Subject: Pneumatic manipulator for film reels, 120 kg

Hello,

We sell lifting aids to film converters. Their operators carry wrapped reels between floor pallets and machines, and they need relief. Please design a hand-guided pneumatic manipulator on a floor column, which holds an upright reel by its outside and makes it float. We expect to sell 60 a year.

The reels are 580 mm across, give or take 10, and 230 mm high. They weigh 60 to 120 kg, and any of them must rise and sink with no more than 50 N at the handles. The tool takes a reel off the floor and lifts its underside to at least 1.35 m, anywhere out to 3 m from the column's centre. The operator stands, so handles and buttons must be in reach between 0.65 and 1.85 m at every reel height. He circles the column all shift and can't count turns. A reel swung at 1 m/s into the end of a joint's travel must do no damage.

The foot gets 700 mm square on a thick concrete slab. The roof steel is at 5.2 m. People walk below the arm: apart from the tool and what is right above it, nothing may swing lower than 2.1 m. The whole machine stays under 600 kg. The halls are dry, with film dust. Each place has dry air at 6 to 8 bar, ending in a G1/2 male thread, and no electricity.

If the air fails or a hose bursts, the reel stays gripped and the arm stays put. A wrong button must never drop a reel. The jaws hold twice the rated load on film with a friction of 0.3. The swinging joints can be parked.

The maker has welding, sheet metal, machining and grinding shops and printers, and buys from foundries, moulders, extruders, platers, steel stockists and pneumatics dealers.

Regards

## Design

**What hangs where**

The reel weighs 120 × 9.81 = 1,177 N. At full stretch it hangs 3.735 m from the column, which is 4.4 kN m. With the arm's own weight I size the column for 12 kN m. At the elbow the reel alone gives 1.8 kN m, and I allow 3.6 with forearm and tool. A 220 × 5 tube has a section modulus of 177,500 mm³, so the plain tube sees 68 MPa. Eight M20 anchors on a radius of 255 take 2 × 12 / (8 × 0.255) = 12 kN at most, and the foot is an octagon 600 across.

**A reel that can't tilt, 3 m out**

A rope balancer on a jib is simpler, but a push at handles 650 mm from the reel's axis would tilt the tool. I choose a rigid parallelogram. The main tube is 1,370 between its pivots, with two lower links 160 below it, and they keep the elbow head upright. Swinging 33 degrees down and 34 up gives 1,370 × (0.545 + 0.559) = 1,512 mm of lift. The links hold the moment about the head's pivot, 130 behind the elbow: about 3.9 / 0.16 = 24 kN with the arm level, and 29 at the ends of its swing.

Arm, head and forearm alone reach only 2.80 m at the top of the lift. A forearm 200 longer would close that gap, but adds 13% to the elbow's load moment and 28% to the reel's inertia there. A 700 mm offset link between column and body does it instead. It costs a second swivel, but the arm can also fold round the column.

The forearm runs above the head, then slopes down to an upright over the reel, so people can walk below.

**Floating any weight**

A counterweight is out. The loaded arm needs about 4.2 kN m, which on a 0.5 m tail is 850 kg. Air cylinders follow a changing load with pressure alone.

One cylinder below the arm would need 200 bore, and the lower links on either side of it are only 186 apart. I use two: 160 bore pushing below the arm and 125 bore pulling above it. Their axial forces largely cancel at the main pivot: 14.1 − 8.0 = 6 kN at 7 bar, not 22. On levers of 0.265 m they give 22.1 × 0.265 / 7 = 0.837 kN m per bar. The reel needs 1.177 × 1.37 = 1.61 kN m, or 1.9 bar. The empty tool needs an estimated 3.1, so the rated load floats at 5.0 bar and leaves 1 bar at the lowest supply. The levers shrink with the arm's angle almost as the load's moment does, so one pressure serves every height.

Low-friction seals at 0.03 bar cost 25 N m and the sealed roller pivots about 15. Together that is 40 / 1.37 = 29 N at the tool. The operator fills and vents a small pilot reservoir until the reel floats, with no weight steps.

**Turning for ever, and parking**

Column and body swivels share one design: two 130 mm taper roller bearings on a hollow spindle, with a rotary air union inside. The tool swivel has its own union, so all three are endless. The elbow needs only 150 degrees each way, so its hoses just twist.

Each swinging joint has an air brake. At 6 bar and a friction of 0.4, the weaker of the two big ones, on the body, gives 3.0 kN × 0.4 × 0.108 m = 130 N m. A column half a degree out of plumb asks 12,000 × sin 0.5° = 105 N m. Jack screws in the base plate set it plumb.

**Stopping a swinging forearm**

Forearm, tool and reel have an estimated 525 kg m² about the elbow. At 1 m/s that is ½ × 525 × 0.65² = 111 J. Steel on steel would have to absorb this by bending. Instead a dog under the forearm lands flat on the end of a polyurethane buffer, 45 across and 85 long. At 510 N/mm it takes 165 J in 25.5 mm, at 13 kN. A solid block backs it, and two M12 screws carry the blow into the head.

**Holding film without dropping it**

A 100 mm cylinder between the jaws' tails gives 4.7 kN at 6 bar. Levers of 240 and 270 turn that into 4.2 kN at each jaw. Two jaws at a friction of 0.3 hold 2.5 kN, against 2.35 for twice the load. A rocker and two links keep the jaws centred, and rocking vee plates with rubber linings fit the reel. Open, they clear a centred 590 mm reel by more than 15 mm on each side.

A check valve on the cylinder's own port keeps the grip. Release needs a plunger to feel the reel's support and the lift pressure to be back at empty balance. Blocking valves sit on both lift ports, and a 3-litre tank sets the brakes when the supply fails.

**Handles for floor and shoulder height**

The tool travels 1.5 m and the operator's hands don't. The grips are therefore 800 long, and the lift and grip buttons come twice, 666 mm apart. The red brake button also comes twice, 388 mm apart, as a single low one would sink to 0.26 m with the reel on the floor. Both stand in series in one air line, so pressing either one sets the brakes.

**Sixty a year**

That number pays for welding jigs, not for casting patterns or moulds. The structure is mostly S355: laser-cut plate, sawn tube and turned hubs. Housing seats and pin holes in welded pieces are finished after welding, so weld shrinkage does no harm. Spindles have ground seats, and the pins are ground 42CrMo4. The tool housing is turned aluminium, to save weight on the arm. The elbow cover is printed in PETG. Bearings, cylinders, valves, unions and button stations are bought.

**Hoses**

Air enters at G1/2 and climbs inside the column in a 12 mm hose. Three small hoses run along a lower link, through the elbow's hollow spindle and inside the forearm to the tool. A plastic liner keeps them off the steel edges.

**Building and servicing**

The swivels are built on the bench, with warmed cones and a lock nut for preload. Then come column, offset link, body, links and arm, elbow head, cylinders, forearm, tool and hoses. Once the machine stands, its lifting eye comes off. The two big unions lift out upward on the standing machine. The column hose has slack for it, and the hoses below the body's union are first unplugged at their far ends.

**Against the brief**

- Rated load: met by calculation, 5.0 bar of 6. The empty balance is to be tested.
- Handle force: 29 N estimated, to be tested.
- Lift: met. The reel's underside goes from 1 mm to 1.51 m.
- Reach: met, 3.50 m at both ends of the lift.
- Reel size: met. The jaws can close 19 mm a side past a 580 mm reel, and a 570 mm one takes 5. The gripper frame's edge is 300 mm from the axis, so a centred 590 mm reel has 5 mm to spare there, and one over 600 would foul it.
- Handles, lift and grip buttons: met. With the reel down the grips reach 0.86 m, and with it up they start at 1.57 m.
- Brake buttons: met. With the reel down the upper one is 0.65 m above the floor, and with it up the lower one is at 1.78 m.
- Endless turning: met once the lifting eye is off. With the eye on, the arm can't pass over the offset link in the lowest 60 mm of the lift, because the lower cylinder would strike it. The eye is therefore screwed to a welded pad, as the tube's 4 mm wall is too thin for threads. Its two M10 screws share the machine's 5.2 kN, and each could bear 0.6 × 800 × 58 = 27.8 kN in shear. The pad that stays is about 50 mm clear of the cylinder.
- End stop at 1 m/s: to be tested. The elbow's buffer takes the blow by calculation, but its rate and the welds must be proven. The lift ends in the cylinders' cushions and on thin buffers, which need the same proof. Column, body and tool swivels have no stops: joints that turn for ever need none, and bare steel ones wouldn't be proven for this blow.
- Foot: met, 600 mm. Roof: met, 4.63 m. Headroom: met, 2.33 m at the forearm's bend.
- Mass: an estimated 535 kg, under 600 but 65 over my own budget of 470. To be weighed.
- Air, no electricity: met.
- Film dust: not yet shown. The arm's pivots are sealed and the logic valves sit in closed cabinets, but brake linings and jaw bushes lie open. Their friction must be tested with dust on them.
- Wrong buttons: provided for in the circuit, to be tested.
- Air failure: missed for a reel left hanging. The circuit holds grip and arm at first, which is to be tested, but trapped air and the tank leak down in time, so this isn't storage overnight. The reel could then fall, so the clamp cylinder needs a spring-applied rod lock that opens only once the cylinder has its pressure back. With the jaws open just 20 mm of rod is free for it, so the jaws' tails must be set further apart, and its hold on the soft linings must be tested. The arm would sink and its brakes let go as well, so the lift needs a rod lock too, sized for the loaded arm, and the swing brakes must be applied by springs and released by air.
- Grip at twice the load: open. The sum at 6 bar leaves 7% for friction in the seals and jaw pins, which nobody has measured yet. If they take more, the clamp cylinder needs a larger bore.
- Parking: met by calculation for a column within half a degree of plumb. The body brake's flat lining must first bed in on its round drum.

The elbow's end stop is a tight spot: with the arm right down, its buffers clear the main tube by about 3 mm. A struck buffer bulges, so this gap must be checked at full stroke, and if it closes, the buffers' seats must go higher.

The model that follows doesn't yet have the rod locks or the spring-applied brakes. Its release waits for them.

design.py (build123d, millimetres) builds the pieces and their assembly, and ends with product, the parts list, where each made piece names the folder of its shop programs. Its other words: bodies: what moves as one, the first standing still; joins: how the copies of a body hold; joints: a tree, each at 0 in the pose drawn; stops: copies that meet at the end of a range; loops: pins that close a linkage; followers: pushed along until they touch; springs: their two ends; order: each copy with the way it comes from, and how far; show: about six seconds of the product at work; stands: false if it is held, hung or bolted down; mounted: what a wall, door or bench holds; carries: the load of its use; yearly: how many are made in a year; spec: the ratings, loads, sizes and flows of such a product; drives: what moves each axis; tools: tool points with their payload; harnesses: wires and cables with their ends, holds and runs, cut to length. Part 1 of 6:

FILE: design.py
"""Pneumatic reel manipulator for 120 kg: column, offset link, parallelogram arm on two cylinders, gooseneck forearm and two-jaw gripper."""
import math

from build123d import *


def sin(a):
    return math.sin(math.radians(a))


def cos(a):
    return math.cos(math.radians(a))


def tan(a):
    return math.tan(math.radians(a))


def circle_of(count, radius, start=0):
    return [(radius * cos(start + 360 * k / count), radius * sin(start + 360 * k / count)) for k in range(count)]


def corners(x, y):
    return [(x, y), (-x, y), (-x, -y), (x, -y)]


def both_sides(half):
    """An outline that is symmetric about the y axis, from its right half."""
    return half + [(-p[0], *p[1:]) for p in reversed(half)]


def about_x(half):
    """Points that are symmetric about the x axis, from those on its +y side."""
    return half + [(p[0], -p[1], *p[2:]) for p in reversed(half)]


def tube(d, wall):
    return {"type": "tube", "d": d, "wall": wall}


def box_tube(w, h, wall):
    return {"type": "box", "w": w, "h": h, "wall": wall, "r": 1.5 * wall}


def length_of(section, length, start=0, end=0):
    """Stock along z from 0, with the mitres at its two ends."""
    return {"section": section, "length": length, "start": start, "end": end}


# ---------------------------------------------------------------- pose and ranges
OFFSET_HEADING, ARM_HEADING, FOREARM_HEADING, TOOL_HEADING = -128, -118.4, -32, -10.5
ARM_RISE, ARM_DOWN, ARM_UP, ELBOW_SWING = 2, 33, 34, 150  # 1510 of lift
JAW_SHUT, JAW_OPEN = -4, 9
CLEAR = {4: 4.5, 5: 5.5, 6: 6.6, 8: 9, 10: 11, 12: 13.5, 16: 17.5, 20: 24}  # holes for screws
WELD_PLAY = 0.2  # a cut hole round a piece that is welded into it
STRETCHED = 0.975  # bore of a soft sleeve over the size of what it grips
SPIGOT_PLAY = 1  # a cut hole round a turned spigot
PIN_PLAY, PRESS, SEAT_PRESS, PEG_PRESS = 0.04, 0.02, 0.05, 0.1  # f7, k6, P7, and plugs that are driven in
CONE_PRESS, SEAT_RELIEF, FORK_PLAY = 0.01, 0.2, 0.3  # j6 under the cone that a lock nut draws up; between two seats; at each side of a hub in its fork
PIN_THREAD, BOSS_THREAD, BOSS_D = (10, 22), (8, 16), 25  # threads: size, depth
PUSH_IN, ORIFICE, BANJO_MOUTH, PILOT_MOUTH, ELBOW_MOUTH = 16, 5.5, (22, 0, 12), (22, 15, 12), (28, 0, 13)  # hose fittings
MULTI_D, WAY_R, WAY_D = 20, 5.5, 4  # multi-tube connectors: a way for each hose, on a circle

# ---------------------------------------------------------------- bought bearings and rod ends
BEARING_32926 = dict(bore=130, od=180, t=32, b=32, c=25, roller=11.8, count=32, angle=12.746, lean=11.85, apex=-354.32, s=377.4)
BEARING_30214 = dict(bore=70, od=125, t=26.25, b=24, c=21, roller=12.9, count=20, angle=15.996, lean=14.144, apex=-179.922, s=199.5)
BEARING_30209 = dict(bore=45, od=85, t=20.75, b=19, c=16, roller=9.4, count=19, angle=14.931, lean=13.06, apex=-129.426, s=143.826)
PIVOT_BORE, PIVOT_OD, PIVOT_WIDTH, SHIM = 25, 52, 23, 2  # BS2-2205-2RS, DIN 988 ring
PIVOT_SEAT, SWIVEL_SEAT, ELBOW_SEAT, TOOL_SEAT = (od - SEAT_PRESS for od in (PIVOT_OD, BEARING_32926["od"], BEARING_30214["od"], BEARING_30209["od"]))
EYE_M24 = dict(bore=25, thread=24, wide=31, eye=22, head=60, ball=42.86, reach=94, tapped=42, neck=33.5, flats=36, hex=12)
EYE_M20 = dict(bore=20, thread=20, wide=25, eye=18, head=46, ball=34.93, reach=77, tapped=33, neck=27.5, flats=30, hex=10)
EYE_SI20 = dict(bore=20, thread=20, wide=16, eye=13, head=53, ball=29, reach=77, tapped=33, neck=27.5, flats=32, hex=10)

# ---------------------------------------------------------------- column
BASE, BASE_T = 600, 12
ANCHORS, JACK_SCREWS = circle_of(8, 255), circle_of(4, 270, 12)  # the jack screws set the column plumb before it is grouted
GROUT_HOLE = [(126, -34, 12), (190, -58, 16), (190, 58, 16), (126, 34, 12)]
GUSSET_T, GUSSET_START = 6, 22.5
BASE_GUSSET = [(12, 0), (185, 0), (185, 12), (24, 220, 12), (0, 220), (0, 12)]
COLUMN_D, COLUMN_TOP = 220, 2365  # at this height the reel stands on the floor when the arm is right down
FLANGE_D, FLANGE_T, FLANGE_STOCK, SPIGOT_D, SPIGOT = 320, 18, 20, 206, 14  # faced after welding
FLANGE_BOLTS = circle_of(8, 140, 22.5)
COLUMN_TUBE = length_of(tube(COLUMN_D, 5), COLUMN_TOP - FLANGE_T - BASE_T)  # 67 MPa under 12 kN m; butt-welded right through to its flange
INLET_Z, INLET_PAD, INLET_SCREWS, HOSE_HOLE_Z, HOSE_HOLE = 330, (24, 64, 10), (-20, 20), 520, 40

# ---------------------------------------------------------------- column and body swivels; z = 0 under the plate that turns
COLUMN_SWIVEL, BODY_SWIVEL = 195, 140  # heights above the flange's underside
DRUM_D, DRUM_GAP, COLLAR_D, COLLAR_H, FOOT_R, FOOT_T = 216, 2, 130, 90, 135, 20
SWIVEL_SEAL, SWIVEL_NUT, SPINDLE_BORE = (150, 180, 12), (130, 155, 28), 110
SWIVEL_SHOULDER, SWIVEL_FOOT = -16, 20  # backs of the cones: under the plate, over the flange's underside
CUP_SHOULDER, DRUM_LAND, DRUM_RECESS = 10, 169, 198  # a 32926 cup wants a shoulder of 167 to 173
DRUM_COVER_D, DRUM_COVER_T, DRUM_SCREWS = 204, 3, circle_of(4, 96.5, 45)
DRUM_PLUG_HEADING, DRUM_PLUG_Z = 140, -74  # a flush grease plug, below the track of the body brake
UNION_STEM, UNION_D, UNION_LOW, UNION_THREAD = 25, 48, -72, 36  # z = 0 under the bridge that carries the union
BRIDGE, BRIDGE_SCREWS = (132, 50, 8), [(-60, 0), (60, 0)]
TORQUE_ROD_R, TORQUE_RODS, TORQUE_ROD_HEADINGS = 38, (275, 220), (90, 0)  # the union's body floats, and only its ear is held against turning
ONE_WAY, TWO_WAYS = [(12, 0)], [(12, -7), (6, 10)]  # hose, and its place across the union


def housing_bore(seat, low, lower, upper, high, land, recess):
    """Two cup seats with their shoulders, and a grease room between them."""
    a, b = lower + CUP_SHOULDER, upper - CUP_SHOULDER
    return [(seat, low, lower), (land, lower, a), (recess, a, b), (land, b, upper), (seat, upper, high)]


def drum_steps(height):
    low, seat = -height - SPIGOT, BEARING_32926
    lower, upper = -height + SWIVEL_FOOT + seat["t"], SWIVEL_SHOULDER - seat["t"]
    return dict(outer=[(SPIGOT_D, low, FLANGE_T - height), (DRUM_D, FLANGE_T - height, -DRUM_GAP)], inner=housing_bore(SWIVEL_SEAT, low, lower, upper, -DRUM_GAP, DRUM_LAND, DRUM_RECESS), edge=1)


def spindle_steps(height):
    nut, d, seat = -height + SWIVEL_FOOT, BEARING_32926["bore"], SWIVEL_SHOULDER - BEARING_32926["b"] - 2
    low, neck = nut - SWIVEL_NUT[2] - 2, nut + BEARING_32926["b"] + 2
    return dict(outer=[(d, low, nut + 1), (d - 3, nut + 1, nut + 7), (d + CONE_PRESS, nut + 7, neck), (d - SEAT_RELIEF, neck, seat), (d + PRESS, seat, SWIVEL_SHOULDER),
                       (SWIVEL_SEAL[0], SWIVEL_SHOULDER, 0), (COLLAR_D, 0, COLLAR_H)], inner=[(SPINDLE_BORE, low, COLLAR_H)], edge=1)


COLUMN_DRUM, BODY_DRUM = drum_steps(COLUMN_SWIVEL), drum_steps(BODY_SWIVEL)
COLUMN_SPINDLE, BODY_SPINDLE = spindle_steps(COLUMN_SWIVEL), spindle_steps(BODY_SWIVEL)
DISC_T, LINING_T, BRAKE_GAP, PAD_GAP, BRAKE_SHIM_T = 6, 4, 0.5, 1.5, 3  # a shim's thickness is picked at assembly to give the gap
COLUMN_DISC_D, COLUMN_DISC_Z, COLUMN_DISC_SCREWS = 420, -30.5, circle_of(4, 124, 25)
DISC_RING_D, DISC_RING_T = 272, 10
COLUMN_BRAKE_HEADING, COLUMN_BRAKE_R, COLUMN_BRAKE_SCREWS = 90, 191, [(118, -32), (118, 32)]
COLUMN_BRAKE_PLATE = [(104, -48), (241, -48, 8), (241, 48, 8), (104, 48)]
BODY_BRAKE_HEADING, BODY_BRAKE_R, BODY_BRAKE_Z = 213, 120.5, -52  # its pad bears on the back of the drum
BODY_BRAKE_PLATE = both_sides([(48, -100, 8), (48, 0)])
ANVIL_LINING = (28, 24)

# ---------------------------------------------------------------- offset link; x from the column toward the body
OFFSET_REACH, OFFSET_RISE, OFFSET_SLOPE = 700, 305, 5
ROOT_X, END_X, OFFSET_PLATE_T, TOP_PLATE_T = 110, 521, 12, FLANGE_T
OFFSET_TUBE_Z, OFFSET_HOLE = 155, 85
OFFSET_TUBE = length_of(tube(COLUMN_D, 4), (END_X - ROOT_X - OFFSET_PLATE_T) / cos(OFFSET_SLOPE), -OFFSET_SLOPE, -OFFSET_SLOPE)
END_PLATE = both_sides([(88, 76, 15), (150, 190, 15), (150, OFFSET_RISE)])
ROOT_RIB = [(-20, FOOT_T), (ROOT_X, FOOT_T), (ROOT_X, 215), (ROOT_X - 15, 215), (-20, FOOT_T + 12)]
ROOT_WEB_Y, ROOT_WEB_X = 40, 51.4  # two webs straddle the collar and are welded up its sides; with its ring fillet of 10 they carry 12 kN m
ROOT_WEB = [(-92, FOOT_T), (-ROOT_WEB_X - 12, FOOT_T), (-ROOT_WEB_X, FOOT_T + 12), (-ROOT_WEB_X, COLLAR_H), (ROOT_WEB_X, COLLAR_H), (ROOT_WEB_X, FOOT_T + 12), (ROOT_WEB_X + 12, FOOT_T),
            (ROOT_X, FOOT_T), (ROOT_X, 255), (ROOT_X - 12, 255), (-72, 108, 30), (-92, FOOT_T + 12)]
NOSE_RIB, OFFSET_WEB_T = [(0, 0), (0, -185), (15, -185), (265, -12), (265, 0)], 10
OFFSET_RIB_Y = 88
LIFTING_EYE_AT, LIFTING_EYE_R, LIFTING_EYE_H, LIFTING_EYE_T = 130, 48, 72, 12
LIFTING_PAD_H, LIFTING_SCREWS = 42, [(-30, 22), (30, 22)]  # the eye comes off once the machine stands, and the lower cylinder clears the pad

# ---------------------------------------------------------------- body; x along the arm
FLOOR = [(-105, 150, 8), (-105, -4), (-147, -31, 6), (-105, -95), (-105, -150, 8), (55, -150, 10), (55, -215, 10), (100, -215, 10), (100, 150, 8)]
FLOOR_HOLES, EAR_SCREW_AT = [(-28, 124), (28, 124)], (78, -182)
DECK_Z, DECK_T = 72, 8  # floor and deck take the arm's moment into the collar as a couple
CHEEK_Y, CHEEK_T = 142, 8
CHEEK_OUT = CHEEK_Y + CHEEK_T
BODY_BACK, BODY_FRONT, RIB_TOP = -105, 92, 885
BODY_CHEEK = [(BODY_BACK, FOOT_T), (BODY_FRONT, FOOT_T), (BODY_FRONT, RIB_TOP), (66, RIB_TOP), (60, 958, 22), (-42, 945, 30), (BODY_BACK, 520)]
CHEEK_WINDOW, CHEEK_WINDOW_Z = (110, 22), 47
WINDOW_BACKING = (170, DECK_Z - FOOT_T, 6)  # carries the shear between floor and deck past the window: 140 MPa at most in the body
BODY_RIB = [(80, FOOT_T), (CHEEK_Y, FOOT_T), (CHEEK_Y, RIB_TOP), (121, RIB_TOP), (121, 215, 150), (80, 75, 60)]
BACK_PLATE_T, BACK_PLATE_TOP, BACK_WINDOW, BACK_WINDOW_Z = 3, 510, (230, 130), 175
TOP_TIE, TOP_TIE_X, TOP_TIE_Z = (2 * CHEEK_Y, 60), -58, 800
ARM_PIVOT_Z, LINK_DROP, ANCHOR_OFFSET = 595, 160, 265
LINK_PIVOT_Z = ARM_PIVOT_Z - LINK_DROP
ANCHOR_Z = (ARM_PIVOT_Z - ANCHOR_OFFSET, ARM_PIVOT_Z + ANCHOR_OFFSET)
STRAP_W, STRAP_T = 48, 12
TRIM_LUG, TRIM_LUG_T, TRIM_LUG_X, TRIM_SCREW_Y = (22, 36), 15, 32, 8  # each pair of screws takes 15 kN from the lower links, and locks itself
SHAFT_PLATE, SHAFT_PLATE_T, SHAFT_SCREWS = (64, 84), 8, corners(21, 31)
SHAFT_D, TAIL_EYE_W = 35, 50
CROSS_SHAFT = dict(outer=[(PIVOT_BORE - PIN_PLAY, -CHEEK_OUT - SHAFT_PLATE_T, 0.5 - CHEEK_OUT), (SHAFT_D - 0.05, 0.5 - CHEEK_OUT, CHEEK_OUT - 0.5), (PIVOT_BORE - PIN_PLAY, CHEEK_OUT - 0.5, CHEEK_OUT + SHAFT_PLATE_T)], inner=[], edge=1)
SHAFT_SPACER = length_of(tube(40, 2), CHEEK_Y - TAIL_EYE_W / 2 - 1)
STOP_LUG, STOP_LUG_Z, STOP_LUG_HOLES = length_of({"type": "rect", "w": 60, "h": 40}, 108), 330, (22, 50)
STUB_X, STUB_D, STUB_BACK = 210, 50, 50
STOP_HOLE_X = round(STUB_X * cos(ARM_DOWN))  # the rod hangs plumb at both ends of the lift, so that its buffers land flat
STOP_ROD_Y, STOP_HOLE, STOP_THROAT, STOP_LAND = 142, 29, 21, 3
STOP_FLARE = STOP_LAND / 2 + (STOP_HOLE - STOP_THROAT) / 2 / tan(59)  # the drill's point
STOP_ROD_D, STOP_ROD_LENGTH, STOP_BUFFER_D, STOP_BUFFER_T = 20, 430, 42, 6
STOP_FACES = [round(ARM_PIVOT_Z - STOP_LUG_Z + STUB_X * sin(rise) + side * STOP_LUG["section"]["w"] / 2, 1) for rise, side in ((-ARM_DOWN, -1), (ARM_UP, 1))]  # below the eye's centre
LUG_BACKING = (60, 90, 12)
TANK_D, TANK_LENGTH, TANK_BOSS, TANK_AT, TANK_PORTS = 110, 360, 10, (-175, -209, 410), [(8, -10), (-8, 10)]
TANK_SCREWS = [(x, z) for x in (-86, -62) for z in (290, 510)]
FILTER_AT, FILTER_SCREWS = (35, 160), (-22, 22)
VALVE_BOX_AT = (-25, 440)

# ---------------------------------------------------------------- parallelogram; x from the rear pivots
ARM_LENGTH, ARM_D, HUB_D, HUB_BORE, FISHMOUTH = 1370, 88.9, 65, 45, 5
ARM_TUBE = length_of(tube(ARM_D, 6), ARM_LENGTH - 2 * FISHMOUTH)
HUB_WING, HUB_WING_T = [(HUB_D / 2, ARM_D / 2), (150, ARM_D / 2), (150, ARM_D / 2 + 8), (HUB_D / 2 + 8, 100), (HUB_D / 2, 100)], 8
EAR_PIN, EAR_R, EAR_Y, EAR_T, EAR_BASE = (1040, 235), 30, 31, 8, (985, 1110)
EAR_FOOT = math.sqrt((ARM_D / 2) ** 2 - EAR_Y ** 2)
EAR_SPACER = dict(outer=[(30, 0, EAR_Y - EYE_M24["wide"] / 2 - 0.2)], inner=[(25.2, 0, EAR_Y - EYE_M24["wide"] / 2 - 0.2)], edge=0.3)
STUB_SHOULDER = STOP_ROD_Y - EYE_SI20["wide"] / 2 + STUB_BACK
STUB_NECK = STUB_SHOULDER - 7
STOP_STUB = dict(outer=[(STUB_D, 0, STUB_NECK), (27, STUB_NECK, STUB_SHOULDER), (EYE_SI20["bore"] - PIN_PLAY, STUB_SHOULDER, STUB_SHOULDER + EYE_SI20["wide"] - 0.3)], inner=[], edge=1)  # takes 21 kN at most: 170 MPa at the tube, 220 in the journal
LINK_Y, LINK_W, LINK_H, LINK_START, LINK_END, LINK_PLATE_T = 105.5, 25, 60, 20, 135, 15
LINK_OUT = LINK_Y + LINK_W / 2
LINK_TUBE = length_of(box_tube(LINK_H, LINK_W, 3), ARM_LENGTH - LINK_END - LINK_START)
LINK_PLATE, LINK_PLATE_R = [(0, -38), (0, 38), (-LINK_END, 56, 30), (-200, 34), (-200, LINK_H / 2), (-LINK_END, LINK_H / 2), (-LINK_END, -LINK_H / 2)], 38
LINK_DOUBLER = [(-LINK_END, -LINK_H / 2), (-72, -18, 14), (-72, 18, 14), (-LINK_END, LINK_H / 2)]  # with the plate it closes the tube, whose four walls are all welded
LINK_CAP_D, LINK_CAP_T = 42, 8
LINK_CLIPS = (300, 690, 1090)
CLIP_PEG, CLIP_RISE, BIG_CLIP, SMALL_CLIP, PILOT_CLIP = 6, 4, 16.5, 11.5, 8

# ---------------------------------------------------------------- cylinders; z from the rear eye
LOWER_CYLINDER = dict(bore=160, cap=180, rear=150, front=590, plate=25, wall=45, nose=(65, 55), rod=32, stroke=320, eye=(SHAFT_D, 64, TAIL_EYE_W), end=EYE_M24, shortest=880)
UPPER_CYLINDER = dict(bore=125, cap=140, rear=190, front=630, plate=25, wall=45, nose=(56, 50), rod=32, stroke=320, eye=(SHAFT_D, 64, TAIL_EYE_W), end=EYE_M24, shortest=880)
CLAMP_CYLINDER = dict(bore=100, cap=110, rear=41, front=294, plate=43, wall=43, nose=(55, 38), rod=25, stroke=115, eye=(20, 40, 28), end=EYE_M20, shortest=425)
ELBOW_BRAKE = dict(bore=63, side=75.5, length=74, holes=28.25, hole=8, rod=16, thread=10)  # ISO 21287
TOOL_BRAKE = dict(bore=50, side=65.5, length=55, holes=23.25, hole=8, rod=16, thread=10)  # ISO 21287
SWIVEL_BRAKE = dict(bore=80, side=95.5, length=69, holes=36, hole=CLEAR[8], rod=20, thread=12)  # ISO 21287, bolted through
BRAKE_PAD_D, SWIVEL_PAD_D, BRAKE_ROD_OUT = 30, 38, 8

# ---------------------------------------------------------------- elbow head; origin on the arm's front pivot
HEAD_Y, HEAD_T, ELBOW_X, ELBOW_Z = 90, 10, 130, 147
HEAD_OUT, HEAD_FRONT = HEAD_Y + HEAD_T, 82
HEAD_CHEEK = [(HEAD_FRONT, 101), (62, 101), (45, 85), (-48, 85, 18), (-48, -LINK_DROP), (41, -185), (HEAD_FRONT, -106), (108, -103, 9), (108, -75, 9), (HEAD_FRONT, -70)]
HEAD_BOSS = dict(outer=[(HUB_D, -29, 0)], inner=[(44, -29, -PIVOT_WIDTH), (PIVOT_SEAT, -PIVOT_WIDTH, 0)], edge=1)
BOSS_Y = LINK_OUT - LINK_PLATE_T - SHIM - FORK_PLAY
CHEEK_SCREW_AT, HEAD_CLIP_AT, HEAD_CLIP_HOLE = (0, -98), (38, 14), 6.1
WEB_T, WEB_Z = 12, (-95, 89.5)
COVER_WALL, COVER_NOSE, COVER_FACET, COVER_KNEE, COVER_HEEL = 3, 214, 36, -108, (44, -216)
COVER_SCREW_X, COVER_PLAY = 95, 0.4
SLEEVE_D, SLEEVE_TOP, ELBOW_BORE = 140, -23, 40
ELBOW_SEAL, ELBOW_NUT, ELBOW_CONES = (90, 125, 12), (70, 92, 18), (-185, -37)
ELBOW_CUPS = (ELBOW_CONES[0] + BEARING_30214["t"], ELBOW_CONES[1] - BEARING_30214["t"])
ELBOW_SLEEVE = dict(outer=[(SLEEVE_D, -250, SLEEVE_TOP)], inner=[(128, -250, -190), *housing_bore(ELBOW_SEAT, -190, *ELBOW_CUPS, SLEEVE_TOP, 113, 127)], edge=1)
ELBOW_FLANGE_D, ELBOW_FLANGE_T = 136, 15  # a fillet of 8 round its rim carries 3.6 kN m at 44 MPa, and can be seen over the disc
ELBOW_SPINDLE = dict(outer=[(70, -205, -184), (67, -184, -178), (70 + CONE_PRESS, -178, -159), (70 - SEAT_RELIEF, -159, -63), (70 + PRESS, -63, ELBOW_CONES[1]),
                            (ELBOW_SEAL[0], ELBOW_CONES[1], -ELBOW_FLANGE_T), (ELBOW_FLANGE_D, -ELBOW_FLANGE_T, 0), (76, 0, 6)], inner=[(ELBOW_BORE, -205, 6)], edge=1)
HOSE_LINER = dict(outer=[(ELBOW_BORE + PEG_PRESS, -208, 28)], inner=[(32.6, -208, 28)], edge=1.5)  # keeps the hoses off the edges of spindle and boom
ELBOW_DISC_D, ELBOW_DISC_SCREWS = 330, circle_of(6, 55, 30)
BRAKE_AHEAD, ELBOW_BRAKE_R, BRAKE_PLATE_T, ANVIL_SPACER_T, ANVIL_T = 28, 142, 12, 20, 8
ANVIL_SPACER, ANVIL_RISE = both_sides([(20, -191, 3), (20, -169, 3)]), BRAKE_PLATE_T + BRAKE_SHIM_T + ANVIL_SPACER_T
BRAKE_PLATE = [(30, -192, 8), (44, -172), (44, -90, 10), (26, -60, 6), (-88, -60, 8), (-88, -88, 8), (-44, -110, 10), (-44, -172), (-30, -192, 8)]
BRAKE_PLATE_SCREWS, ANVIL_SCREWS = [(side * 45 - BRAKE_AHEAD, -73) for side in (-1, 1)], [(-11, -180), (11, -180)]
STOP_R, DOG_L, DOG_W, DOG_H = 223, 45, 34, 30  # the dog passes outside the brake's anvil
BUFFER_D, BUFFER_H, BUFFER_SPLAY, BUFFER_Z = 45, 85, 15, 140  # struck end on; rated 165 J, at 13 kN
BUFFER_X = ELBOW_X + STOP_R * cos(ELBOW_SWING) - DOG_W / 2 * sin(ELBOW_SWING) - BUFFER_H * sin(BUFFER_SPLAY)  # the middle of its seat
BUFFER_Y = STOP_R * sin(ELBOW_SWING) + DOG_W / 2 * cos(ELBOW_SWING) - BUFFER_H * cos(BUFFER_SPLAY)
DOG_FLARE = 180 - ELBOW_SWING - BUFFER_SPLAY  # the dog lands flat on the buffer's end
STOP_DOG = length_of({"type": "rect", "w": DOG_L, "h": DOG_H}, DOG_W, -DOG_FLARE, DOG_FLARE)
BUFFER_BORE, BUFFER_BORE_DEPTH, BUFFER_MOUTH = 15.5, 38, 24  # the bore's floor stays clear of the peg at full stroke
BUFFER_PEG_D, BUFFER_PEG_FOOT, BUFFER_PEG_SEAT = 16, 12, 8
BUFFER_PEG = dict(outer=[(BUFFER_PEG_FOOT, 1 - BUFFER_PEG_SEAT, 0), (BUFFER_PEG_D, 0, 20), (18, 20, 25)], inner=[], edge=1)  # it only locates the buffer, and its head keeps it on
STOP_BRIDGE_Z, STOP_BRIDGE_T = WEB_Z[1] + WEB_T, 12  # it lies on the upper web and on both brackets
STOP_BRIDGE = about_x([(-68, 24, 30), (-30, HEAD_Y, 10), (-8, HEAD_Y, 10), (2, 80, 20), (62, 80, 16), (62, 44, 16), (-18, 26, 20)])
STOP_WEB_SCREWS, STOP_WING_SCREWS = about_x([(43, 62)]), about_x([(-20, 76)])  # the first pair takes the blow into the web, the second holds the bridge level
STOP_DOWEL_D, STOP_DOWEL_L, STOP_DOWELS = 6, 12, about_x([(34, 47)])  # shut in between web and bridge, they line up the screws' holes
STOP_DOWEL_HOLE, STOP_DOWEL_DEPTH = STOP_DOWEL_D + 0.2, STOP_DOWEL_L / 2 + 0.2
STOP_BRACKET_T, STOP_BRACKET_SCREWS, STOP_WING = 8, [(-24, 62), (18, 62)], (-38, 14)
STOP_BRACKET_BEND = STOP_BRIDGE_Z - 2 * STOP_BRACKET_T
STOP_BLOCK_W, STOP_BLOCK_H, STOP_BLOCK_LEAN, STOP_BLOCK_Z = 45, 50, 30, STOP_BRIDGE_Z + STOP_BRIDGE_T
STOP_BLOCK_FRONT, STOP_BLOCK_FOOT = -32, -54
STOP_BLOCK_WAIST, STOP_BLOCK_BACK = ((x, BUFFER_Y + (BUFFER_X - x) * tan(BUFFER_SPLAY)) for x in (-64, -116))  # the ends of a buffer's seat
STOP_BLOCK = about_x([(STOP_BLOCK_FRONT, STOP_BLOCK_W / 2), (STOP_BLOCK_FOOT, STOP_BLOCK_W / 2), (*STOP_BLOCK_WAIST, 11), STOP_BLOCK_BACK])
STOP_BLOCK_CLEAR = ARM_D / 2 + 3.5  # its heel is cut away for the arm's tube, with the lift right down

# ---------------------------------------------------------------- forearm; x from the elbow toward the tool
FOREARM, FOREARM_REACH, FOREARM_DROP, FOREARM_KNEE, FOREARM_SLOPE, FOREARM_HEEL = 100, 1535, 1402, 905, 48.5, 30
ROOT_T, ROOT_R, CAP_T, JOINT_T, BOOM_HOLE = 20, 78, 4, 8, 44
ROOT_NECK, ROOT_NOSE = ((x, DOG_W / 2 + (x - STOP_R) * tan(DOG_FLARE)) for x in (192, 254))  # flush with the dog; the neck leaves the buffers room to bulge
ROOT_TONGUE, ROOT_WINDOW, ROOT_WINDOW_X = about_x([(0, 56), (160, 44, 15), (*ROOT_NECK, 14), (*ROOT_NOSE, 6)]), 64, 120
UPRIGHT_D, TOOL_FLANGE_D, TOOL_FLANGE_T, TOOL_BOLTS = 88.9, 142, 12, circle_of(8, 62, 22.5)
FOREARM_Z = ROOT_T + FOREARM / 2
WRIST_Z = FOREARM_Z - (FOREARM_REACH - FOREARM_KNEE) * tan(FOREARM_SLOPE)
KNEE_MITRE, WRIST_MITRE = FOREARM_SLOPE / 2, (90 - FOREARM_SLOPE) / 2
JOINT_HALF = JOINT_T / 2 / cos(WRIST_MITRE)
FOREARM_BOOM = length_of(box_tube(FOREARM, FOREARM, 3), FOREARM_HEEL + FOREARM_KNEE, 0, -KNEE_MITRE)
FOREARM_BRACE = length_of(box_tube(FOREARM, FOREARM, 3), (FOREARM_REACH - FOREARM_KNEE) / cos(FOREARM_SLOPE) - JOINT_HALF, KNEE_MITRE, -WRIST_MITRE)
FOREARM_UPRIGHT = length_of(tube(UPRIGHT_D, 3.2), WRIST_Z - JOINT_HALF + FOREARM_DROP - TOOL_FLANGE_T, WRIST_MITRE, 0)

# ---------------------------------------------------------------- tool; z = 0 under the forearm's flange, y toward the handles
HOUSING_D, HOUSING_H, HOUSING_FLANGE = 105, 142, 18
TOOL_SEAL, TOOL_NUT, TOOL_CUPS = (55, 85, 8), (45, 65, 13), (-103, -43)
TOOL_CONES = (TOOL_CUPS[0] - BEARING_30209["t"], TOOL_CUPS[1] + BEARING_30209["t"])
TOOL_HOUSING = dict(outer=[(HOUSING_D, -HOUSING_H, -56), (100, -56, -HOUSING_FLANGE), (TOOL_FLANGE_D, -HOUSING_FLANGE, 0)], inner=[(TOOL_SEAT, -HOUSING_H, TOOL_CUPS[0]), (75, *TOOL_CUPS), (TOOL_SEAT, TOOL_CUPS[1], 0)], edge=1)
YOKE_TOP, YOKE_Z, YOKE_T, YOKE_X, YOKE_CHEEK_T = -183, -248, 12, 47, 8
TOOL_SPINDLE = dict(outer=[(45, -208, YOKE_TOP - 4.15), (42.7, YOKE_TOP - 4.15, YOKE_TOP), (55, YOKE_TOP, TOOL_CONES[0]), (45 + PRESS, TOOL_CONES[0], TOOL_CUPS[0]), (45 - SEAT_RELIEF, *TOOL_CUPS),
                           (45 + CONE_PRESS, TOOL_CUPS[1], -27.15), (42.7, -27.15, -23), (45, -23, -8)], inner=[(UNION_STEM, -208, -8)], edge=1)
YOKE_HUB_D, HUB_SCREW_Z, HUB_HOLE_Z, HUB_HOLE, HUB_HOLE_HEADING = 64, -196, -228, 22, 55
YOKE_HUB = dict(outer=[(YOKE_HUB_D, YOKE_Z, YOKE_TOP)], inner=[(48, YOKE_Z, -210), (45, -210, YOKE_TOP)], edge=1)
YOKE_PLATE = [(58, -62, 8), (58, 62, 8), (20, 88, 12), (-20, 88, 12), (-58, 62, 8), (-58, 42), (-114, 42, 8), (-114, -42, 8), (-58, -42), (-58, -62, 8), (-20, -88, 12), (20, -88, 12)]
PLUMB_SCREWS = (-70, 70)
PLUMB_PAD = (40, 56, 10)  # spreads a plumb screw's 7 kN to the sides of the hanger
TOOL_DISC_D, TOOL_DISC_Z, TOOL_DISC_HOLE, TOOL_DISC_SCREWS = 180, -HOUSING_H - 10, 6.3, circle_of(6, 47.5)  # it floats on shoulder screws, so that both linings grip
GREASE_PLUG_HEADING, GREASE_PLUG_Z = -30, -129
TOOL_BRAKE_X, CALIPER_Y, CALIPER_T, CALIPER_BASE_T, HOOK_T = -72, 35, 4, 8, 6
CALIPER_CHEEK = [(-106, 0), (-40, 0), (-34, 88, 8), (-62, 88, 5), (-92, 62, 8), (-124, 100, 8), (-144, 88, 10)]
CALIPER_SCREWS, CALIPER_TIE = [(-128, 86), (-108, 70)], (-46, 79)
ANVIL_Z = TOOL_DISC_Z + DISC_T + PAD_GAP + LINING_T
CALIPER_HOOK = [(-138, 78, 6), (-112, 64, 3), (-92, 64), (-92, ANVIL_Z - YOKE_Z, 2), (-70, ANVIL_Z - YOKE_Z), (-70, 124, 4), (-116, 124, 12), (-138, 96, 6)]
POST, POST_Y, HANGER_Z, HANGER_NOSE, HANGER_SLEEVE_D, TOOL_PIN = 60, 390, -326, -105, 35, 20
GRIPPER_Z, CARRIER_Z, CARRIER_T, POST_FOOT_T = -1443, 37, 10, 10
POST_FOOT_Z = GRIPPER_Z + CARRIER_Z + CARRIER_T + POST_FOOT_T
HANGER_TUBE = length_of(box_tube(POST, POST, 3), POST_Y - HANGER_NOSE, 0, -45)
POST_TUBE = length_of(box_tube(POST, POST, 3), HANGER_Z - POST_FOOT_Z, 45, 0)
HANGER_SLEEVE = dict(outer=[(HANGER_SLEEVE_D, 0.5 - YOKE_X, YOKE_X - 0.5)], inner=[(TOOL_PIN, 0.5 - YOKE_X, YOKE_X - 0.5)], edge=0.5)
POST_FOOT, FOOT_SCREWS = (250, 120), corners(106, 40)
FRONT_GUSSET = both_sides([(76, 0), (76, 45, 6), (48, 72, 6)])
REAR_GUSSET, GRIP_VALVE_SCREWS = both_sides([(92, 0), (92, 62, 15), (62, 84, 15)]), [(-70, 48), (70, 48)]
POST_CLIPS = (-760, -1170)

# ---------------------------------------------------------------- cabinet and valve box; z from the back toward the door
CABINET, CABINET_T, CABINET_R, DOOR_LIP = (240, 310, 120), 1.5, 1.5, 14
DOOR = (CABINET[0] + 5, CABINET[1] + 5, DOOR_LIP)
CABINET_SCREWS = [(-95, 45), (95, 45), (95, -45)]
CABINET_AT = (66, 285, HANGER_Z - 45)
PORT_Z, TOP_PORTS, LOW_PORTS, TOP_HOLE, LOW_HOLE = 28, (-60, 60), (-60, 0, 60), 22, 25
CABINET_BOSS = dict(outer=[(BOSS_D, 0, CABINET_AT[0] - POST / 2)], inner=[], edge=1)
ISLAND_LOW, ISLAND_TOP, DOOR_PILLAR = -60, 150, 70
WALL_SCREWS, SPARE_PORTS, SPARE_PORT_D = [(106, 41), (65, 41), (-30, 62), (-63, 62)], [(27, 22), (3, 53), (-20, 22)], 20  # in the side wall: height, depth

# ---------------------------------------------------------------- handle frame
HANDLE_WIDTH, HANDLE_Y, HANDLE_TOP, HANDLE_LOW, HANDLE_D, HANDLE_WALL, HANDLE_BEND = 500, 650, -688, -1548, 25, 2, 55
GRIP_D, GRIP_LENGTH = 32, 800
RAIL, RAIL_X, RAIL_Y, RAIL_CAP_T = 25, 157, 605, 5
HANDLE_RAIL = length_of(box_tube(RAIL, RAIL, 2), HANDLE_TOP - RAIL_CAP_T / 2 - HANDLE_LOW)
CLAMP_PLATE, CLAMP_PLATE_T, CLAMP_SCREWS, CROSS_ROD_Z, CROSS_ROD_D = (92, 88), 10, corners(37, 34), -1246, 16
STAY_Y = POST_Y + POST / 2 + CLAMP_PLATE_T
UPPER_STAY = length_of(box_tube(30, 30, 2), HANDLE_Y - HANDLE_D / 2 - STAY_Y)
LOWER_STAY = length_of(box_tube(30, 30, 2), RAIL_Y - RAIL / 2 - CROSS_ROD_D - STAY_Y)
CROSS_ROD = length_of({"type": "round", "d": CROSS_ROD_D}, 2 * RAIL_X + 20)
BOTTOM_BAR_T = 6
BOTTOM_BAR = both_sides([(RAIL_X + 14, RAIL_Y - 15, 10), (HANDLE_WIDTH / 2 + 20, HANDLE_Y - 12, 12), (HANDLE_WIDTH / 2 + 8, HANDLE_Y + 24, 12), (RAIL_X, RAIL_Y + 15, 10)])
BUTTON_BOX, SELECTOR_BOX = (80, 55, 115), (80, 55, 70)
BUTTON_BOX_Z, SELECTOR_BOX_Z = (-812, -1478), (-1335, -947)  # the upper brake button is 0.65 m above the floor with the reel down
SADDLE_T, SADDLE_SCREW_X, SADDLE_FOOT = 8, 30, 8
HOOP_CLIP_X, RAIL_CLIP_Z = 120, (-1195, -1141)

# ---------------------------------------------------------------- gripper; origin on the tool's axis, level with the jaws; right-hand side
REEL_D, REEL_H, REEL_Z, REEL_CORE = 580, 230, -155, 76
JAW_PIVOT, JAW_KNEE_Y, JAW_BEND, JAW_TIP = (420, 270), 92, 34, 33
JAW_W, JAW_H, JAW_WALL, JAW_SLEEVE_D, BOSS_LOW = 50, 70, 3, 32, -61
PAD_PIN_X = JAW_PIVOT[0] - JAW_KNEE_Y * tan(JAW_BEND)
JAW_BOSS = length_of({"type": "rect", "w": JAW_W, "h": JAW_W}, JAW_H / 2 - BOSS_LOW)
JAW_ARM = length_of(box_tube(JAW_W, JAW_H, JAW_WALL), JAW_PIVOT[1] - JAW_W / 2 - JAW_KNEE_Y, 0, JAW_BEND / 2)
JAW_FINGER = length_of(box_tube(JAW_W, JAW_H, JAW_WALL), JAW_KNEE_Y / cos(JAW_BEND) + JAW_TIP, -JAW_BEND / 2, 0)
BUSH = dict(bore=TOOL_PIN, od=23, length=21.5, flange=30, wall=1.5)
JAW_SLEEVE = dict(outer=[(JAW_SLEEVE_D, -JAW_H / 2, JAW_H / 2)], inner=[(BUSH["od"], -JAW_H / 2, JAW_H / 2)], edge=0.5)
CARRIER = both_sides([(150, 300), (352, 240, 10), (452, 240, 6), (452, 295, 10), (335, 425, 40), (150, 455, 40)])
LOWER_PLATE_T, LOWER_PLATE_Z = 6, -69
LOWER_PLATE = both_sides([(150, 300), (352, 244, 10), (448, 244, 12), (448, 296, 12), (110, 420, 20)])
CARRIER_WEB, CARRIER_WEB_Y, CARRIER_RIB_X, CARRIER_RIB_END = 640, 311, 80, 420
TAIL_PIN, TAIL_T, TAIL_Z, CLAMP_Z = (250, 510), 8, (-44.6, -7.4), -22
TAIL_STUDS = [(369, 342), (318, 414)]  # levers of 72 and 144 about the pivot
ROCKER_ARMS, ROCKER_T = (24, 48), 9.8  # in the same ratio, so that the jaws move alike
ROCKER_AT = ((TAIL_STUDS[1][0] - TAIL_STUDS[0][0]) / 2, TAIL_STUDS[0][1] + ROCKER_ARMS[0])
CENTRING_LINK = (TAIL_STUDS[0][0] + TAIL_STUDS[1][0]) / 2
ROCKER_POST = dict(outer=[(BOSS_D, TAIL_Z[0] + ROCKER_T, CARRIER_Z)], inner=[], edge=1)
KEEPER_SPAN, KEEPER_T = 45, 4
VEE, PAD_T, PAD_R, PAD_WING, PAD_H, PAD_LINING_T = 12, 6, 10, 130, 306, 6
PAD_CENTRE = (REEL_D / 2 + PAD_LINING_T - PAD_R) / cos(VEE)  # of the bend
PAD_APEX = PAD_CENTRE + (PAD_R + PAD_T) / cos(VEE)
PAD_EAR, PAD_EAR_Z = [(PAD_APEX - 112 * tan(VEE), -112), (PAD_APEX - 112 * tan(VEE) + 8, -114), (384, -26, 15), (384, 24, 20), (PAD_APEX - 70 * tan(VEE), 70), (PAD_APEX, 0)], 37
PAD_RIB, PAD_RIB_GAP, PAD_ROCK = (-30, 41), 2.5, 4.7
PAD_EAR_HOLES, LINING_SCREWS = [(316, -48), (336, -34)], [(116, z) for z in (-130, -45, 45, 130)]
SENSOR, SENSOR_AT, SENSOR_SCREWS = (42, 26, 72), (-338, -75, -108), (-22, 22)
PARKING_PIN_AT, PARKING_PIN, CARRIER_BOLT_AT = (340, 330), 60, (-292, 385)
PLATE_SPRING = dict(wire=1.2, outer=9, active_coils=16, free_length=58, fitted_length=JAW_W - JAW_WALL + PAD_RIB_GAP)
SPRING_ARM, SPRING_HOLE = 23, 14
CARRIER_CLIP, JAW_CLIP_Y = (-240, 420), 150


# ================================================================ sketch and feature helpers
LOW = (Align.CENTER, Align.CENTER, Align.MIN)


def outline(points, mode=Mode.ADD):
    """A polygon in the open sketch; a third number rounds that corner."""
    area = sum(a[0] * b[1] - a[1] * b[0] for a, b in zip(points, points[1:] + points[:1]))
    face = Face(Wire.make_polygon([p[:2] for p in (points if area > 0 else points[::-1])]))
    for p in points:
        if len(p) > 2:
            face = face.fillet_2d(p[2], [face.vertices().sort_by_distance((*p[:2], 0))[0]])
    add(face, mode=mode)


def rounds(d, points=((0, 0),), mode=Mode.ADD):
    with Locations(*points):
        Circle(d / 2, mode=mode)


def holes(d, points=((0, 0),)):
    rounds(d, points, Mode.SUBTRACT)


def lobe(left, right, centre, r):
    """A lug in the open sketch: two flanks from its base that run tangent into a round end."""
    def touch(p, turn):
        heading = math.atan2(p[1] - centre[1], p[0] - centre[0]) + turn * math.acos(r / math.dist(p, centre))
        return centre[0] + r * math.cos(heading), centre[1] + r * math.sin(heading)
    outline([left, right, touch(right, 1), touch(left, -1)])
    rounds(2 * r, [centre])


def kidney_slots(count, radius, width, span, start=0):
    for k in range(count):
        middle = start + 360 * k / count
        SlotArc(Edge.make_circle(radius, start_angle=middle - span / 2, end_angle=middle + span / 2), width, mode=Mode.SUBTRACT)


def peg(d, at, way, length, mode=Mode.ADD):
    with Locations(Plane(at, z_dir=way)):
        Cylinder(d / 2, length, align=LOW, mode=mode)

def bore(d, at, way, depth):
    peg(d, at, way, depth, Mode.SUBTRACT)


def disc(d, z0, z1, mode=Mode.ADD):
    peg(d, (0, 0, z0), (0, 0, 1), z1 - z0, mode)


def block(x0, x1, y0, y1, z0, z1, r=0, mode=Mode.ADD):
    """A box between limits, its upright edges rounded by r."""
    solid = Solid.make_box(x1 - x0, y1 - y0, z1 - z0, Plane((x0, y0, z0)))
    add(solid.fillet(r, solid.edges().filter_by(Axis.Z)) if r else solid, mode=mode)


def hexagon(flats, z0, z1, mode=Mode.ADD):
    add(Solid.extrude(Face(Wire.make_polygon([(x, y, z0) for x, y in circle_of(6, flats / 2 / cos(30))])), (0, 0, z1 - z0)), mode=mode)


PITCH = {4: 0.7, 5: 0.8, 6: 1, 8: 1.25, 10: 1.5, 12: 1.75, 16: 2, 20: 2.5}


def tapped(d, at, way, depth):
    """A blind thread, its core hole three pitches deeper."""
    bore(d, at, way, depth)
    bore(round(d - PITCH[d] + 0.01, 1), at, way, depth + 3 * PITCH[d])


def countersinks(d, points, top):
    """For ISO 10642 heads."""
    with Locations(*[(x, y, top) for x, y in points]):
        CounterSinkHole(CLEAR[d] / 2, 1.12 * d, counter_sink_angle=90)


def push_in(hose, at, way):
    peg(hose + 6, at, way, PUSH_IN)
    bore(min(0.75 * hose, ORIFICE), at, way, PUSH_IN)


def ways(count, at, way):
    """The mouths of a multi-tube connector."""
    plane = Plane(at, z_dir=way)
    return [plane.from_local_coords(p) for p in circle_of(count, WAY_R * (count > 1))]


def multi_tube(count, at, way, length=PUSH_IN):
    peg(MULTI_D, at, way, length)
    for mouth in ways(count, at, way):
        bore(WAY_D, mouth, way, length)


def contour(steps, side, edge):
    """Points (r, z) along stepped diameters, with each outer corner chamfered but those of a hole through a web; side is 1 outside and -1 in a bore."""
    points = []
    for k, (d, z0, z1) in enumerate(steps):
        low, high = (min(edge, side * (d - steps[j][0]) / 2) * (steps[j][0] < 2 * d) if 0 <= j < len(steps) else edge for j in (k - 1, k + 1))
        points += [(d / 2 - side * low, z0), (d / 2, z0 + low)] if low > 0 else [(d / 2, z0)]
        points += [(d / 2, z1 - high), (d / 2 - side * high, z1)] if high > 0 else [(d / 2, z1)]
    return [p for k, p in enumerate(points) if k == 0 or p != points[k - 1]]


def turned(outer, inner, edge):
    inside = contour(inner, -1, edge) if inner else [(0, outer[0][1]), (0, outer[-1][2])]
    with BuildPart() as piece:
        with BuildSketch(Plane.XZ):
            outline(contour(outer, 1, edge) + inside[::-1])
        revolve(axis=Axis.Z)
    return piece.part


def sawn(section, length, start, end):
    spare = section.get("d") or section["w"]
    with BuildPart() as piece:
        with BuildSketch(Plane.XY.offset(-spare)):
            if "d" in section:
                Circle(section["d"] / 2)
                if "wall" in section:
                    holes(section["d"] - 2 * section["wall"])
            elif "wall" in section:
                w, h, wall, r = (section[k] for k in ("w", "h", "wall", "r"))
                RectangleRounded(w, h, r)
                RectangleRounded(w - 2 * wall, h - 2 * wall, r - wall, mode=Mode.SUBTRACT)
            else:
                Rectangle(section["w"], section["h"])
        extrude(amount=length + 2 * spare)
        split(bisect_by=Plane((0, 0, 0), z_dir=(-sin(start), 0, cos(start))), keep=Keep.TOP)
        split(bisect_by=Plane((0, 0, length), z_dir=(-sin(end), 0, cos(end))), keep=Keep.BOTTOM)
    return piece.part


def flat_ring(od, inside, t, hole=0, pattern=()):
    with BuildPart() as piece:
        with BuildSketch():
            Circle(od / 2)
            holes(inside)
            if hole:
                holes(hole, pattern)
        extrude(amount=t)
    return piece.part


def oblong(w, h, t, r=0, hole=0, pattern=((0, 0),)):
    with BuildPart() as piece:
        with BuildSketch():
            RectangleRounded(w, h, r) if r else Rectangle(w, h)
            if hole:
                holes(hole, pattern)
        extrude(amount=t)
    return piece.part


def plate(points, t, hole=0, pattern=()):
    with BuildPart() as piece:
        with BuildSketch():
            outline(points)
            if hole:
                holes(hole, pattern)
        extrude(amount=t)
    return piece.part


def wing_frame(t, r, angle):
    return Pos(0, 0, t + r) * Rot(0, -angle, 0) * Pos(0, 0, -t - r)


def folded(t, r, angle, base, wing, base_holes=(), wing_holes=()):
    """Sheet with one bend along y. The base lies before x = 0; the wing's outline starts where the bend ends."""
    y0, y1 = base[0][1], base[-1][1]
    with BuildPart() as piece:
        with BuildSketch(Plane.YZ):
            outline([(y0, 0), (y1, 0), (y1, t), (y0, t)])
        revolve(axis=Axis((0, 0, t + r), (0, -1, 0)), revolution_arc=angle)
        for plane, points, cut in ((Plane.XY, base, base_holes), (Plane(wing_frame(t, r, angle)), wing, wing_holes)):
            with BuildSketch(plane):
                outline(points)
                for d, x, y in cut:
                    holes(d, [(x, y)])
            extrude(amount=t)
    return piece.part


def tray(w, h, depth):
    """Sheet with four sides folded up, relieved at the corners."""
    t, out = CABINET_T, CABINET_T + CABINET_R
    with BuildPart() as piece:
        for plane, across, along in ((Plane.XZ, w / 2, h / 2), (Plane.YZ, h / 2, w / 2)):
            with BuildSketch(plane):
                outline(both_sides([(across, 0, out), (across, depth)]))
                outline(both_sides([(across - t, t, CABINET_R), (across - t, depth)]), Mode.SUBTRACT)
            extrude(amount=along - out, both=True)
    return piece.part


def pin_steps(d, length):
    return dict(outer=[(d - PIN_PLAY, -length / 2, length / 2)], inner=[], edge=1)


def pin(steps):
    """A ground pin, tapped at both ends."""
    (_, z0, z1), (size, depth) = steps["outer"][0], PIN_THREAD
    with BuildPart() as piece:
        add(turned(**steps))
        if z1 - z0 < 3 * depth:
            disc(size, z0, z1, Mode.SUBTRACT)
        else:
            tapped(size, (0, 0, z0), (0, 0, 1), depth)
            tapped(size, (0, 0, z1), (0, 0, -1), depth)
    return piece.part


def hub_steps(half):
    return dict(outer=[(HUB_D, -half, half)], inner=[(PIVOT_SEAT, -half, PIVOT_WIDTH - half), (HUB_BORE, PIVOT_WIDTH - half, half - PIVOT_WIDTH), (PIVOT_SEAT, half - PIVOT_WIDTH, half)], edge=0.5)


def stud(steps, thread, depth, end):
    """A turned piece with a blind thread in its upper (1) or lower (-1) end."""
    with BuildPart() as piece:
        add(turned(**steps))
        tapped(thread, (0, 0, steps["outer"][-1][2] if end > 0 else steps["outer"][0][1]), (0, 0, -end), depth)
    return piece.part


REAR_HUB_Y, FRONT_HUB_Y = (y - SHIM - FORK_PLAY for y in (CHEEK_Y, HEAD_Y))
REAR_HUB, FRONT_HUB = hub_steps(REAR_HUB_Y), hub_steps(FRONT_HUB_Y)
BODY_PIN, HEAD_PIN, LINK_PIN, EAR_PIN_STEPS = (pin_steps(PIVOT_BORE, 2 * y) for y in (CHEEK_OUT + STRAP_T, HEAD_OUT, LINK_OUT, EAR_Y + EAR_T))
YOKE_PIN, PAD_PIN = pin_steps(TOOL_PIN, 2 * (YOKE_X + YOKE_CHEEK_T)), pin_steps(TOOL_PIN, 2 * (PAD_EAR_Z + PAD_T))
JAW_PIN, CLAMP_PIN = pin_steps(TOOL_PIN, CARRIER_Z + CARRIER_T - LOWER_PLATE_Z), pin_steps(TOOL_PIN, TAIL_Z[1] + TAIL_T - TAIL_Z[0])


# ================================================================ column
def make_base_plate():
    with BuildPart() as piece:
        with BuildSketch():
            outline([(x, y, 40) for x, y in circle_of(8, BASE / 2 / cos(GUSSET_START), GUSSET_START)])
            holes(CLEAR[20], ANCHORS)
            holes(16, JACK_SCREWS)
            holes(COLUMN_D - 30)
            for k in range(len(ANCHORS)):
                outline([(x * cos(45 * k) - y * sin(45 * k), x * sin(45 * k) + y * cos(45 * k), r) for x, y, r in GROUT_HOLE])
        extrude(amount=BASE_T)
    return piece.part


def make_base_gusset():
    return plate(BASE_GUSSET, GUSSET_T)


def make_column_tube():
    with BuildPart() as piece:
        add(sawn(**COLUMN_TUBE))
        bore(HOSE_HOLE, (0, COLUMN_D / 2, HOSE_HOLE_Z - BASE_T), (0, -1, 0), 15)
    return piece.part


def make_inlet_pad():
    return oblong(*INLET_PAD, 3, 6, [(0, y) for y in INLET_SCREWS])


def make_flange_ring():
    return flat_ring(FLANGE_D, SPIGOT_D + SPIGOT_PLAY, FLANGE_T, CLEAR[16], FLANGE_BOLTS)


# ================================================================ swivels
def drum(steps):
    with BuildPart() as piece:
        add(turned(**steps))
        for x, y in DRUM_SCREWS:
            tapped(6, (x, y, steps["outer"][0][1]), (0, 0, 1), 12)
        bore(6, (0, 0, DRUM_PLUG_Z), (cos(DRUM_PLUG_HEADING), sin(DRUM_PLUG_HEADING), 0), DRUM_D)
    return piece.part


def make_column_drum():
    return drum(COLUMN_DRUM)


def make_body_drum():
    return drum(BODY_DRUM)


def spindle(steps):
    with BuildPart() as piece:
        add(turned(**steps))  # M130 x 2 for a KMFE 26 L nut
        for x, y in BRIDGE_SCREWS:
            tapped(5, (x, y, COLLAR_H), (0, 0, -1), 10)
    return piece.part


def make_column_spindle():
    return spindle(COLUMN_SPINDLE)


def make_body_spindle():
    return spindle(BODY_SPINDLE)


def make_drum_cover():
    with BuildPart() as piece:
        add(flat_ring(DRUM_COVER_D, HOSE_HOLE, DRUM_COVER_T, CLEAR[6], DRUM_SCREWS))
        bore(CLEAR[8], (TORQUE_ROD_R, 0, 0), (0, 0, 1), DRUM_COVER_T)
    return piece.part


def make_union_bridge():
    with BuildPart() as piece:
        add(oblong(*BRIDGE, 12, CLEAR[5], BRIDGE_SCREWS))
        disc(UNION_THREAD, 0, BRIDGE[2], Mode.SUBTRACT)  # M36 x 1.5 for the union's stem
    return piece.part


def make_disc_ring():
    return flat_ring(DISC_RING_D, DRUM_D + WELD_PLAY, DISC_RING_T, CLEAR[6], COLUMN_DISC_SCREWS)


def make_column_disc():
    with BuildPart() as piece:
        with BuildSketch():
            Circle(COLUMN_DISC_D / 2)
            holes(DRUM_D + 2)
            holes(6, COLUMN_DISC_SCREWS)
            kidney_slots(6, 157, 32, 32)
        extrude(amount=DISC_T)
    return piece.part


SWIVEL_BRAKE_SCREWS = corners(SWIVEL_BRAKE["holes"], SWIVEL_BRAKE["holes"])


def brake_seat(x, y):
    """In the open sketch: the pad's guide and the cylinder's four threads."""
    holes(SWIVEL_PAD_D + 0.6, [(x, y)])
    holes(8, [(x + u, y + v) for u, v in SWIVEL_BRAKE_SCREWS])


def make_column_brake_plate():
    with BuildPart() as piece:
        with BuildSketch():
            outline(COLUMN_BRAKE_PLATE)
            holes(DRUM_D + 5)
            brake_seat(COLUMN_BRAKE_R, 0)
            holes(8, [(COLUMN_BRAKE_R - ELBOW_BRAKE_R - y, x) for x, y in ANVIL_SCREWS])
            holes(10, COLUMN_BRAKE_SCREWS)
        extrude(amount=BRAKE_PLATE_T)
    return piece.part


def make_body_brake_plate():
    with BuildPart() as piece:
        with BuildSketch():
            outline(BODY_BRAKE_PLATE)
            brake_seat(0, BODY_BRAKE_Z)
        extrude(amount=BRAKE_PLATE_T)
    return piece.part


def make_anvil_lining():
    return oblong(*ANVIL_LINING, LINING_T, 3)


# ================================================================ offset link
def make_offset_foot():
    with BuildPart() as piece:
        with BuildSketch():
            Circle(FOOT_R)
            outline([(0, -FOOT_R), (FOOT_R, -FOOT_R, 10), (FOOT_R, FOOT_R, 10), (0, FOOT_R)])
            holes(COLLAR_D + WELD_PLAY)
            holes(CLEAR[10], [Vector(p).rotate(Axis.Z, COLUMN_BRAKE_HEADING - OFFSET_HEADING) for p in COLUMN_BRAKE_SCREWS])
        extrude(amount=FOOT_T)
    return piece.part


def make_offset_root_plate():
    with BuildPart() as piece:
        with BuildSketch():
            lobe((8 - FOOT_R, FOOT_T), (FOOT_R - 8, FOOT_T), (0, OFFSET_TUBE_Z), COLUMN_D / 2 + 9)
            holes(OFFSET_HOLE, [(0, OFFSET_TUBE_Z)])
        extrude(amount=OFFSET_PLATE_T)
    return piece.part


def make_offset_root_rib():
    return plate(ROOT_RIB, GUSSET_T)


def make_offset_root_web():
    return plate(ROOT_WEB, OFFSET_WEB_T)


def make_offset_tube():
    return sawn(**OFFSET_TUBE)


def make_offset_end_plate():
    return plate(END_PLATE, OFFSET_PLATE_T, OFFSET_HOLE, [(0, OFFSET_TUBE_Z)])
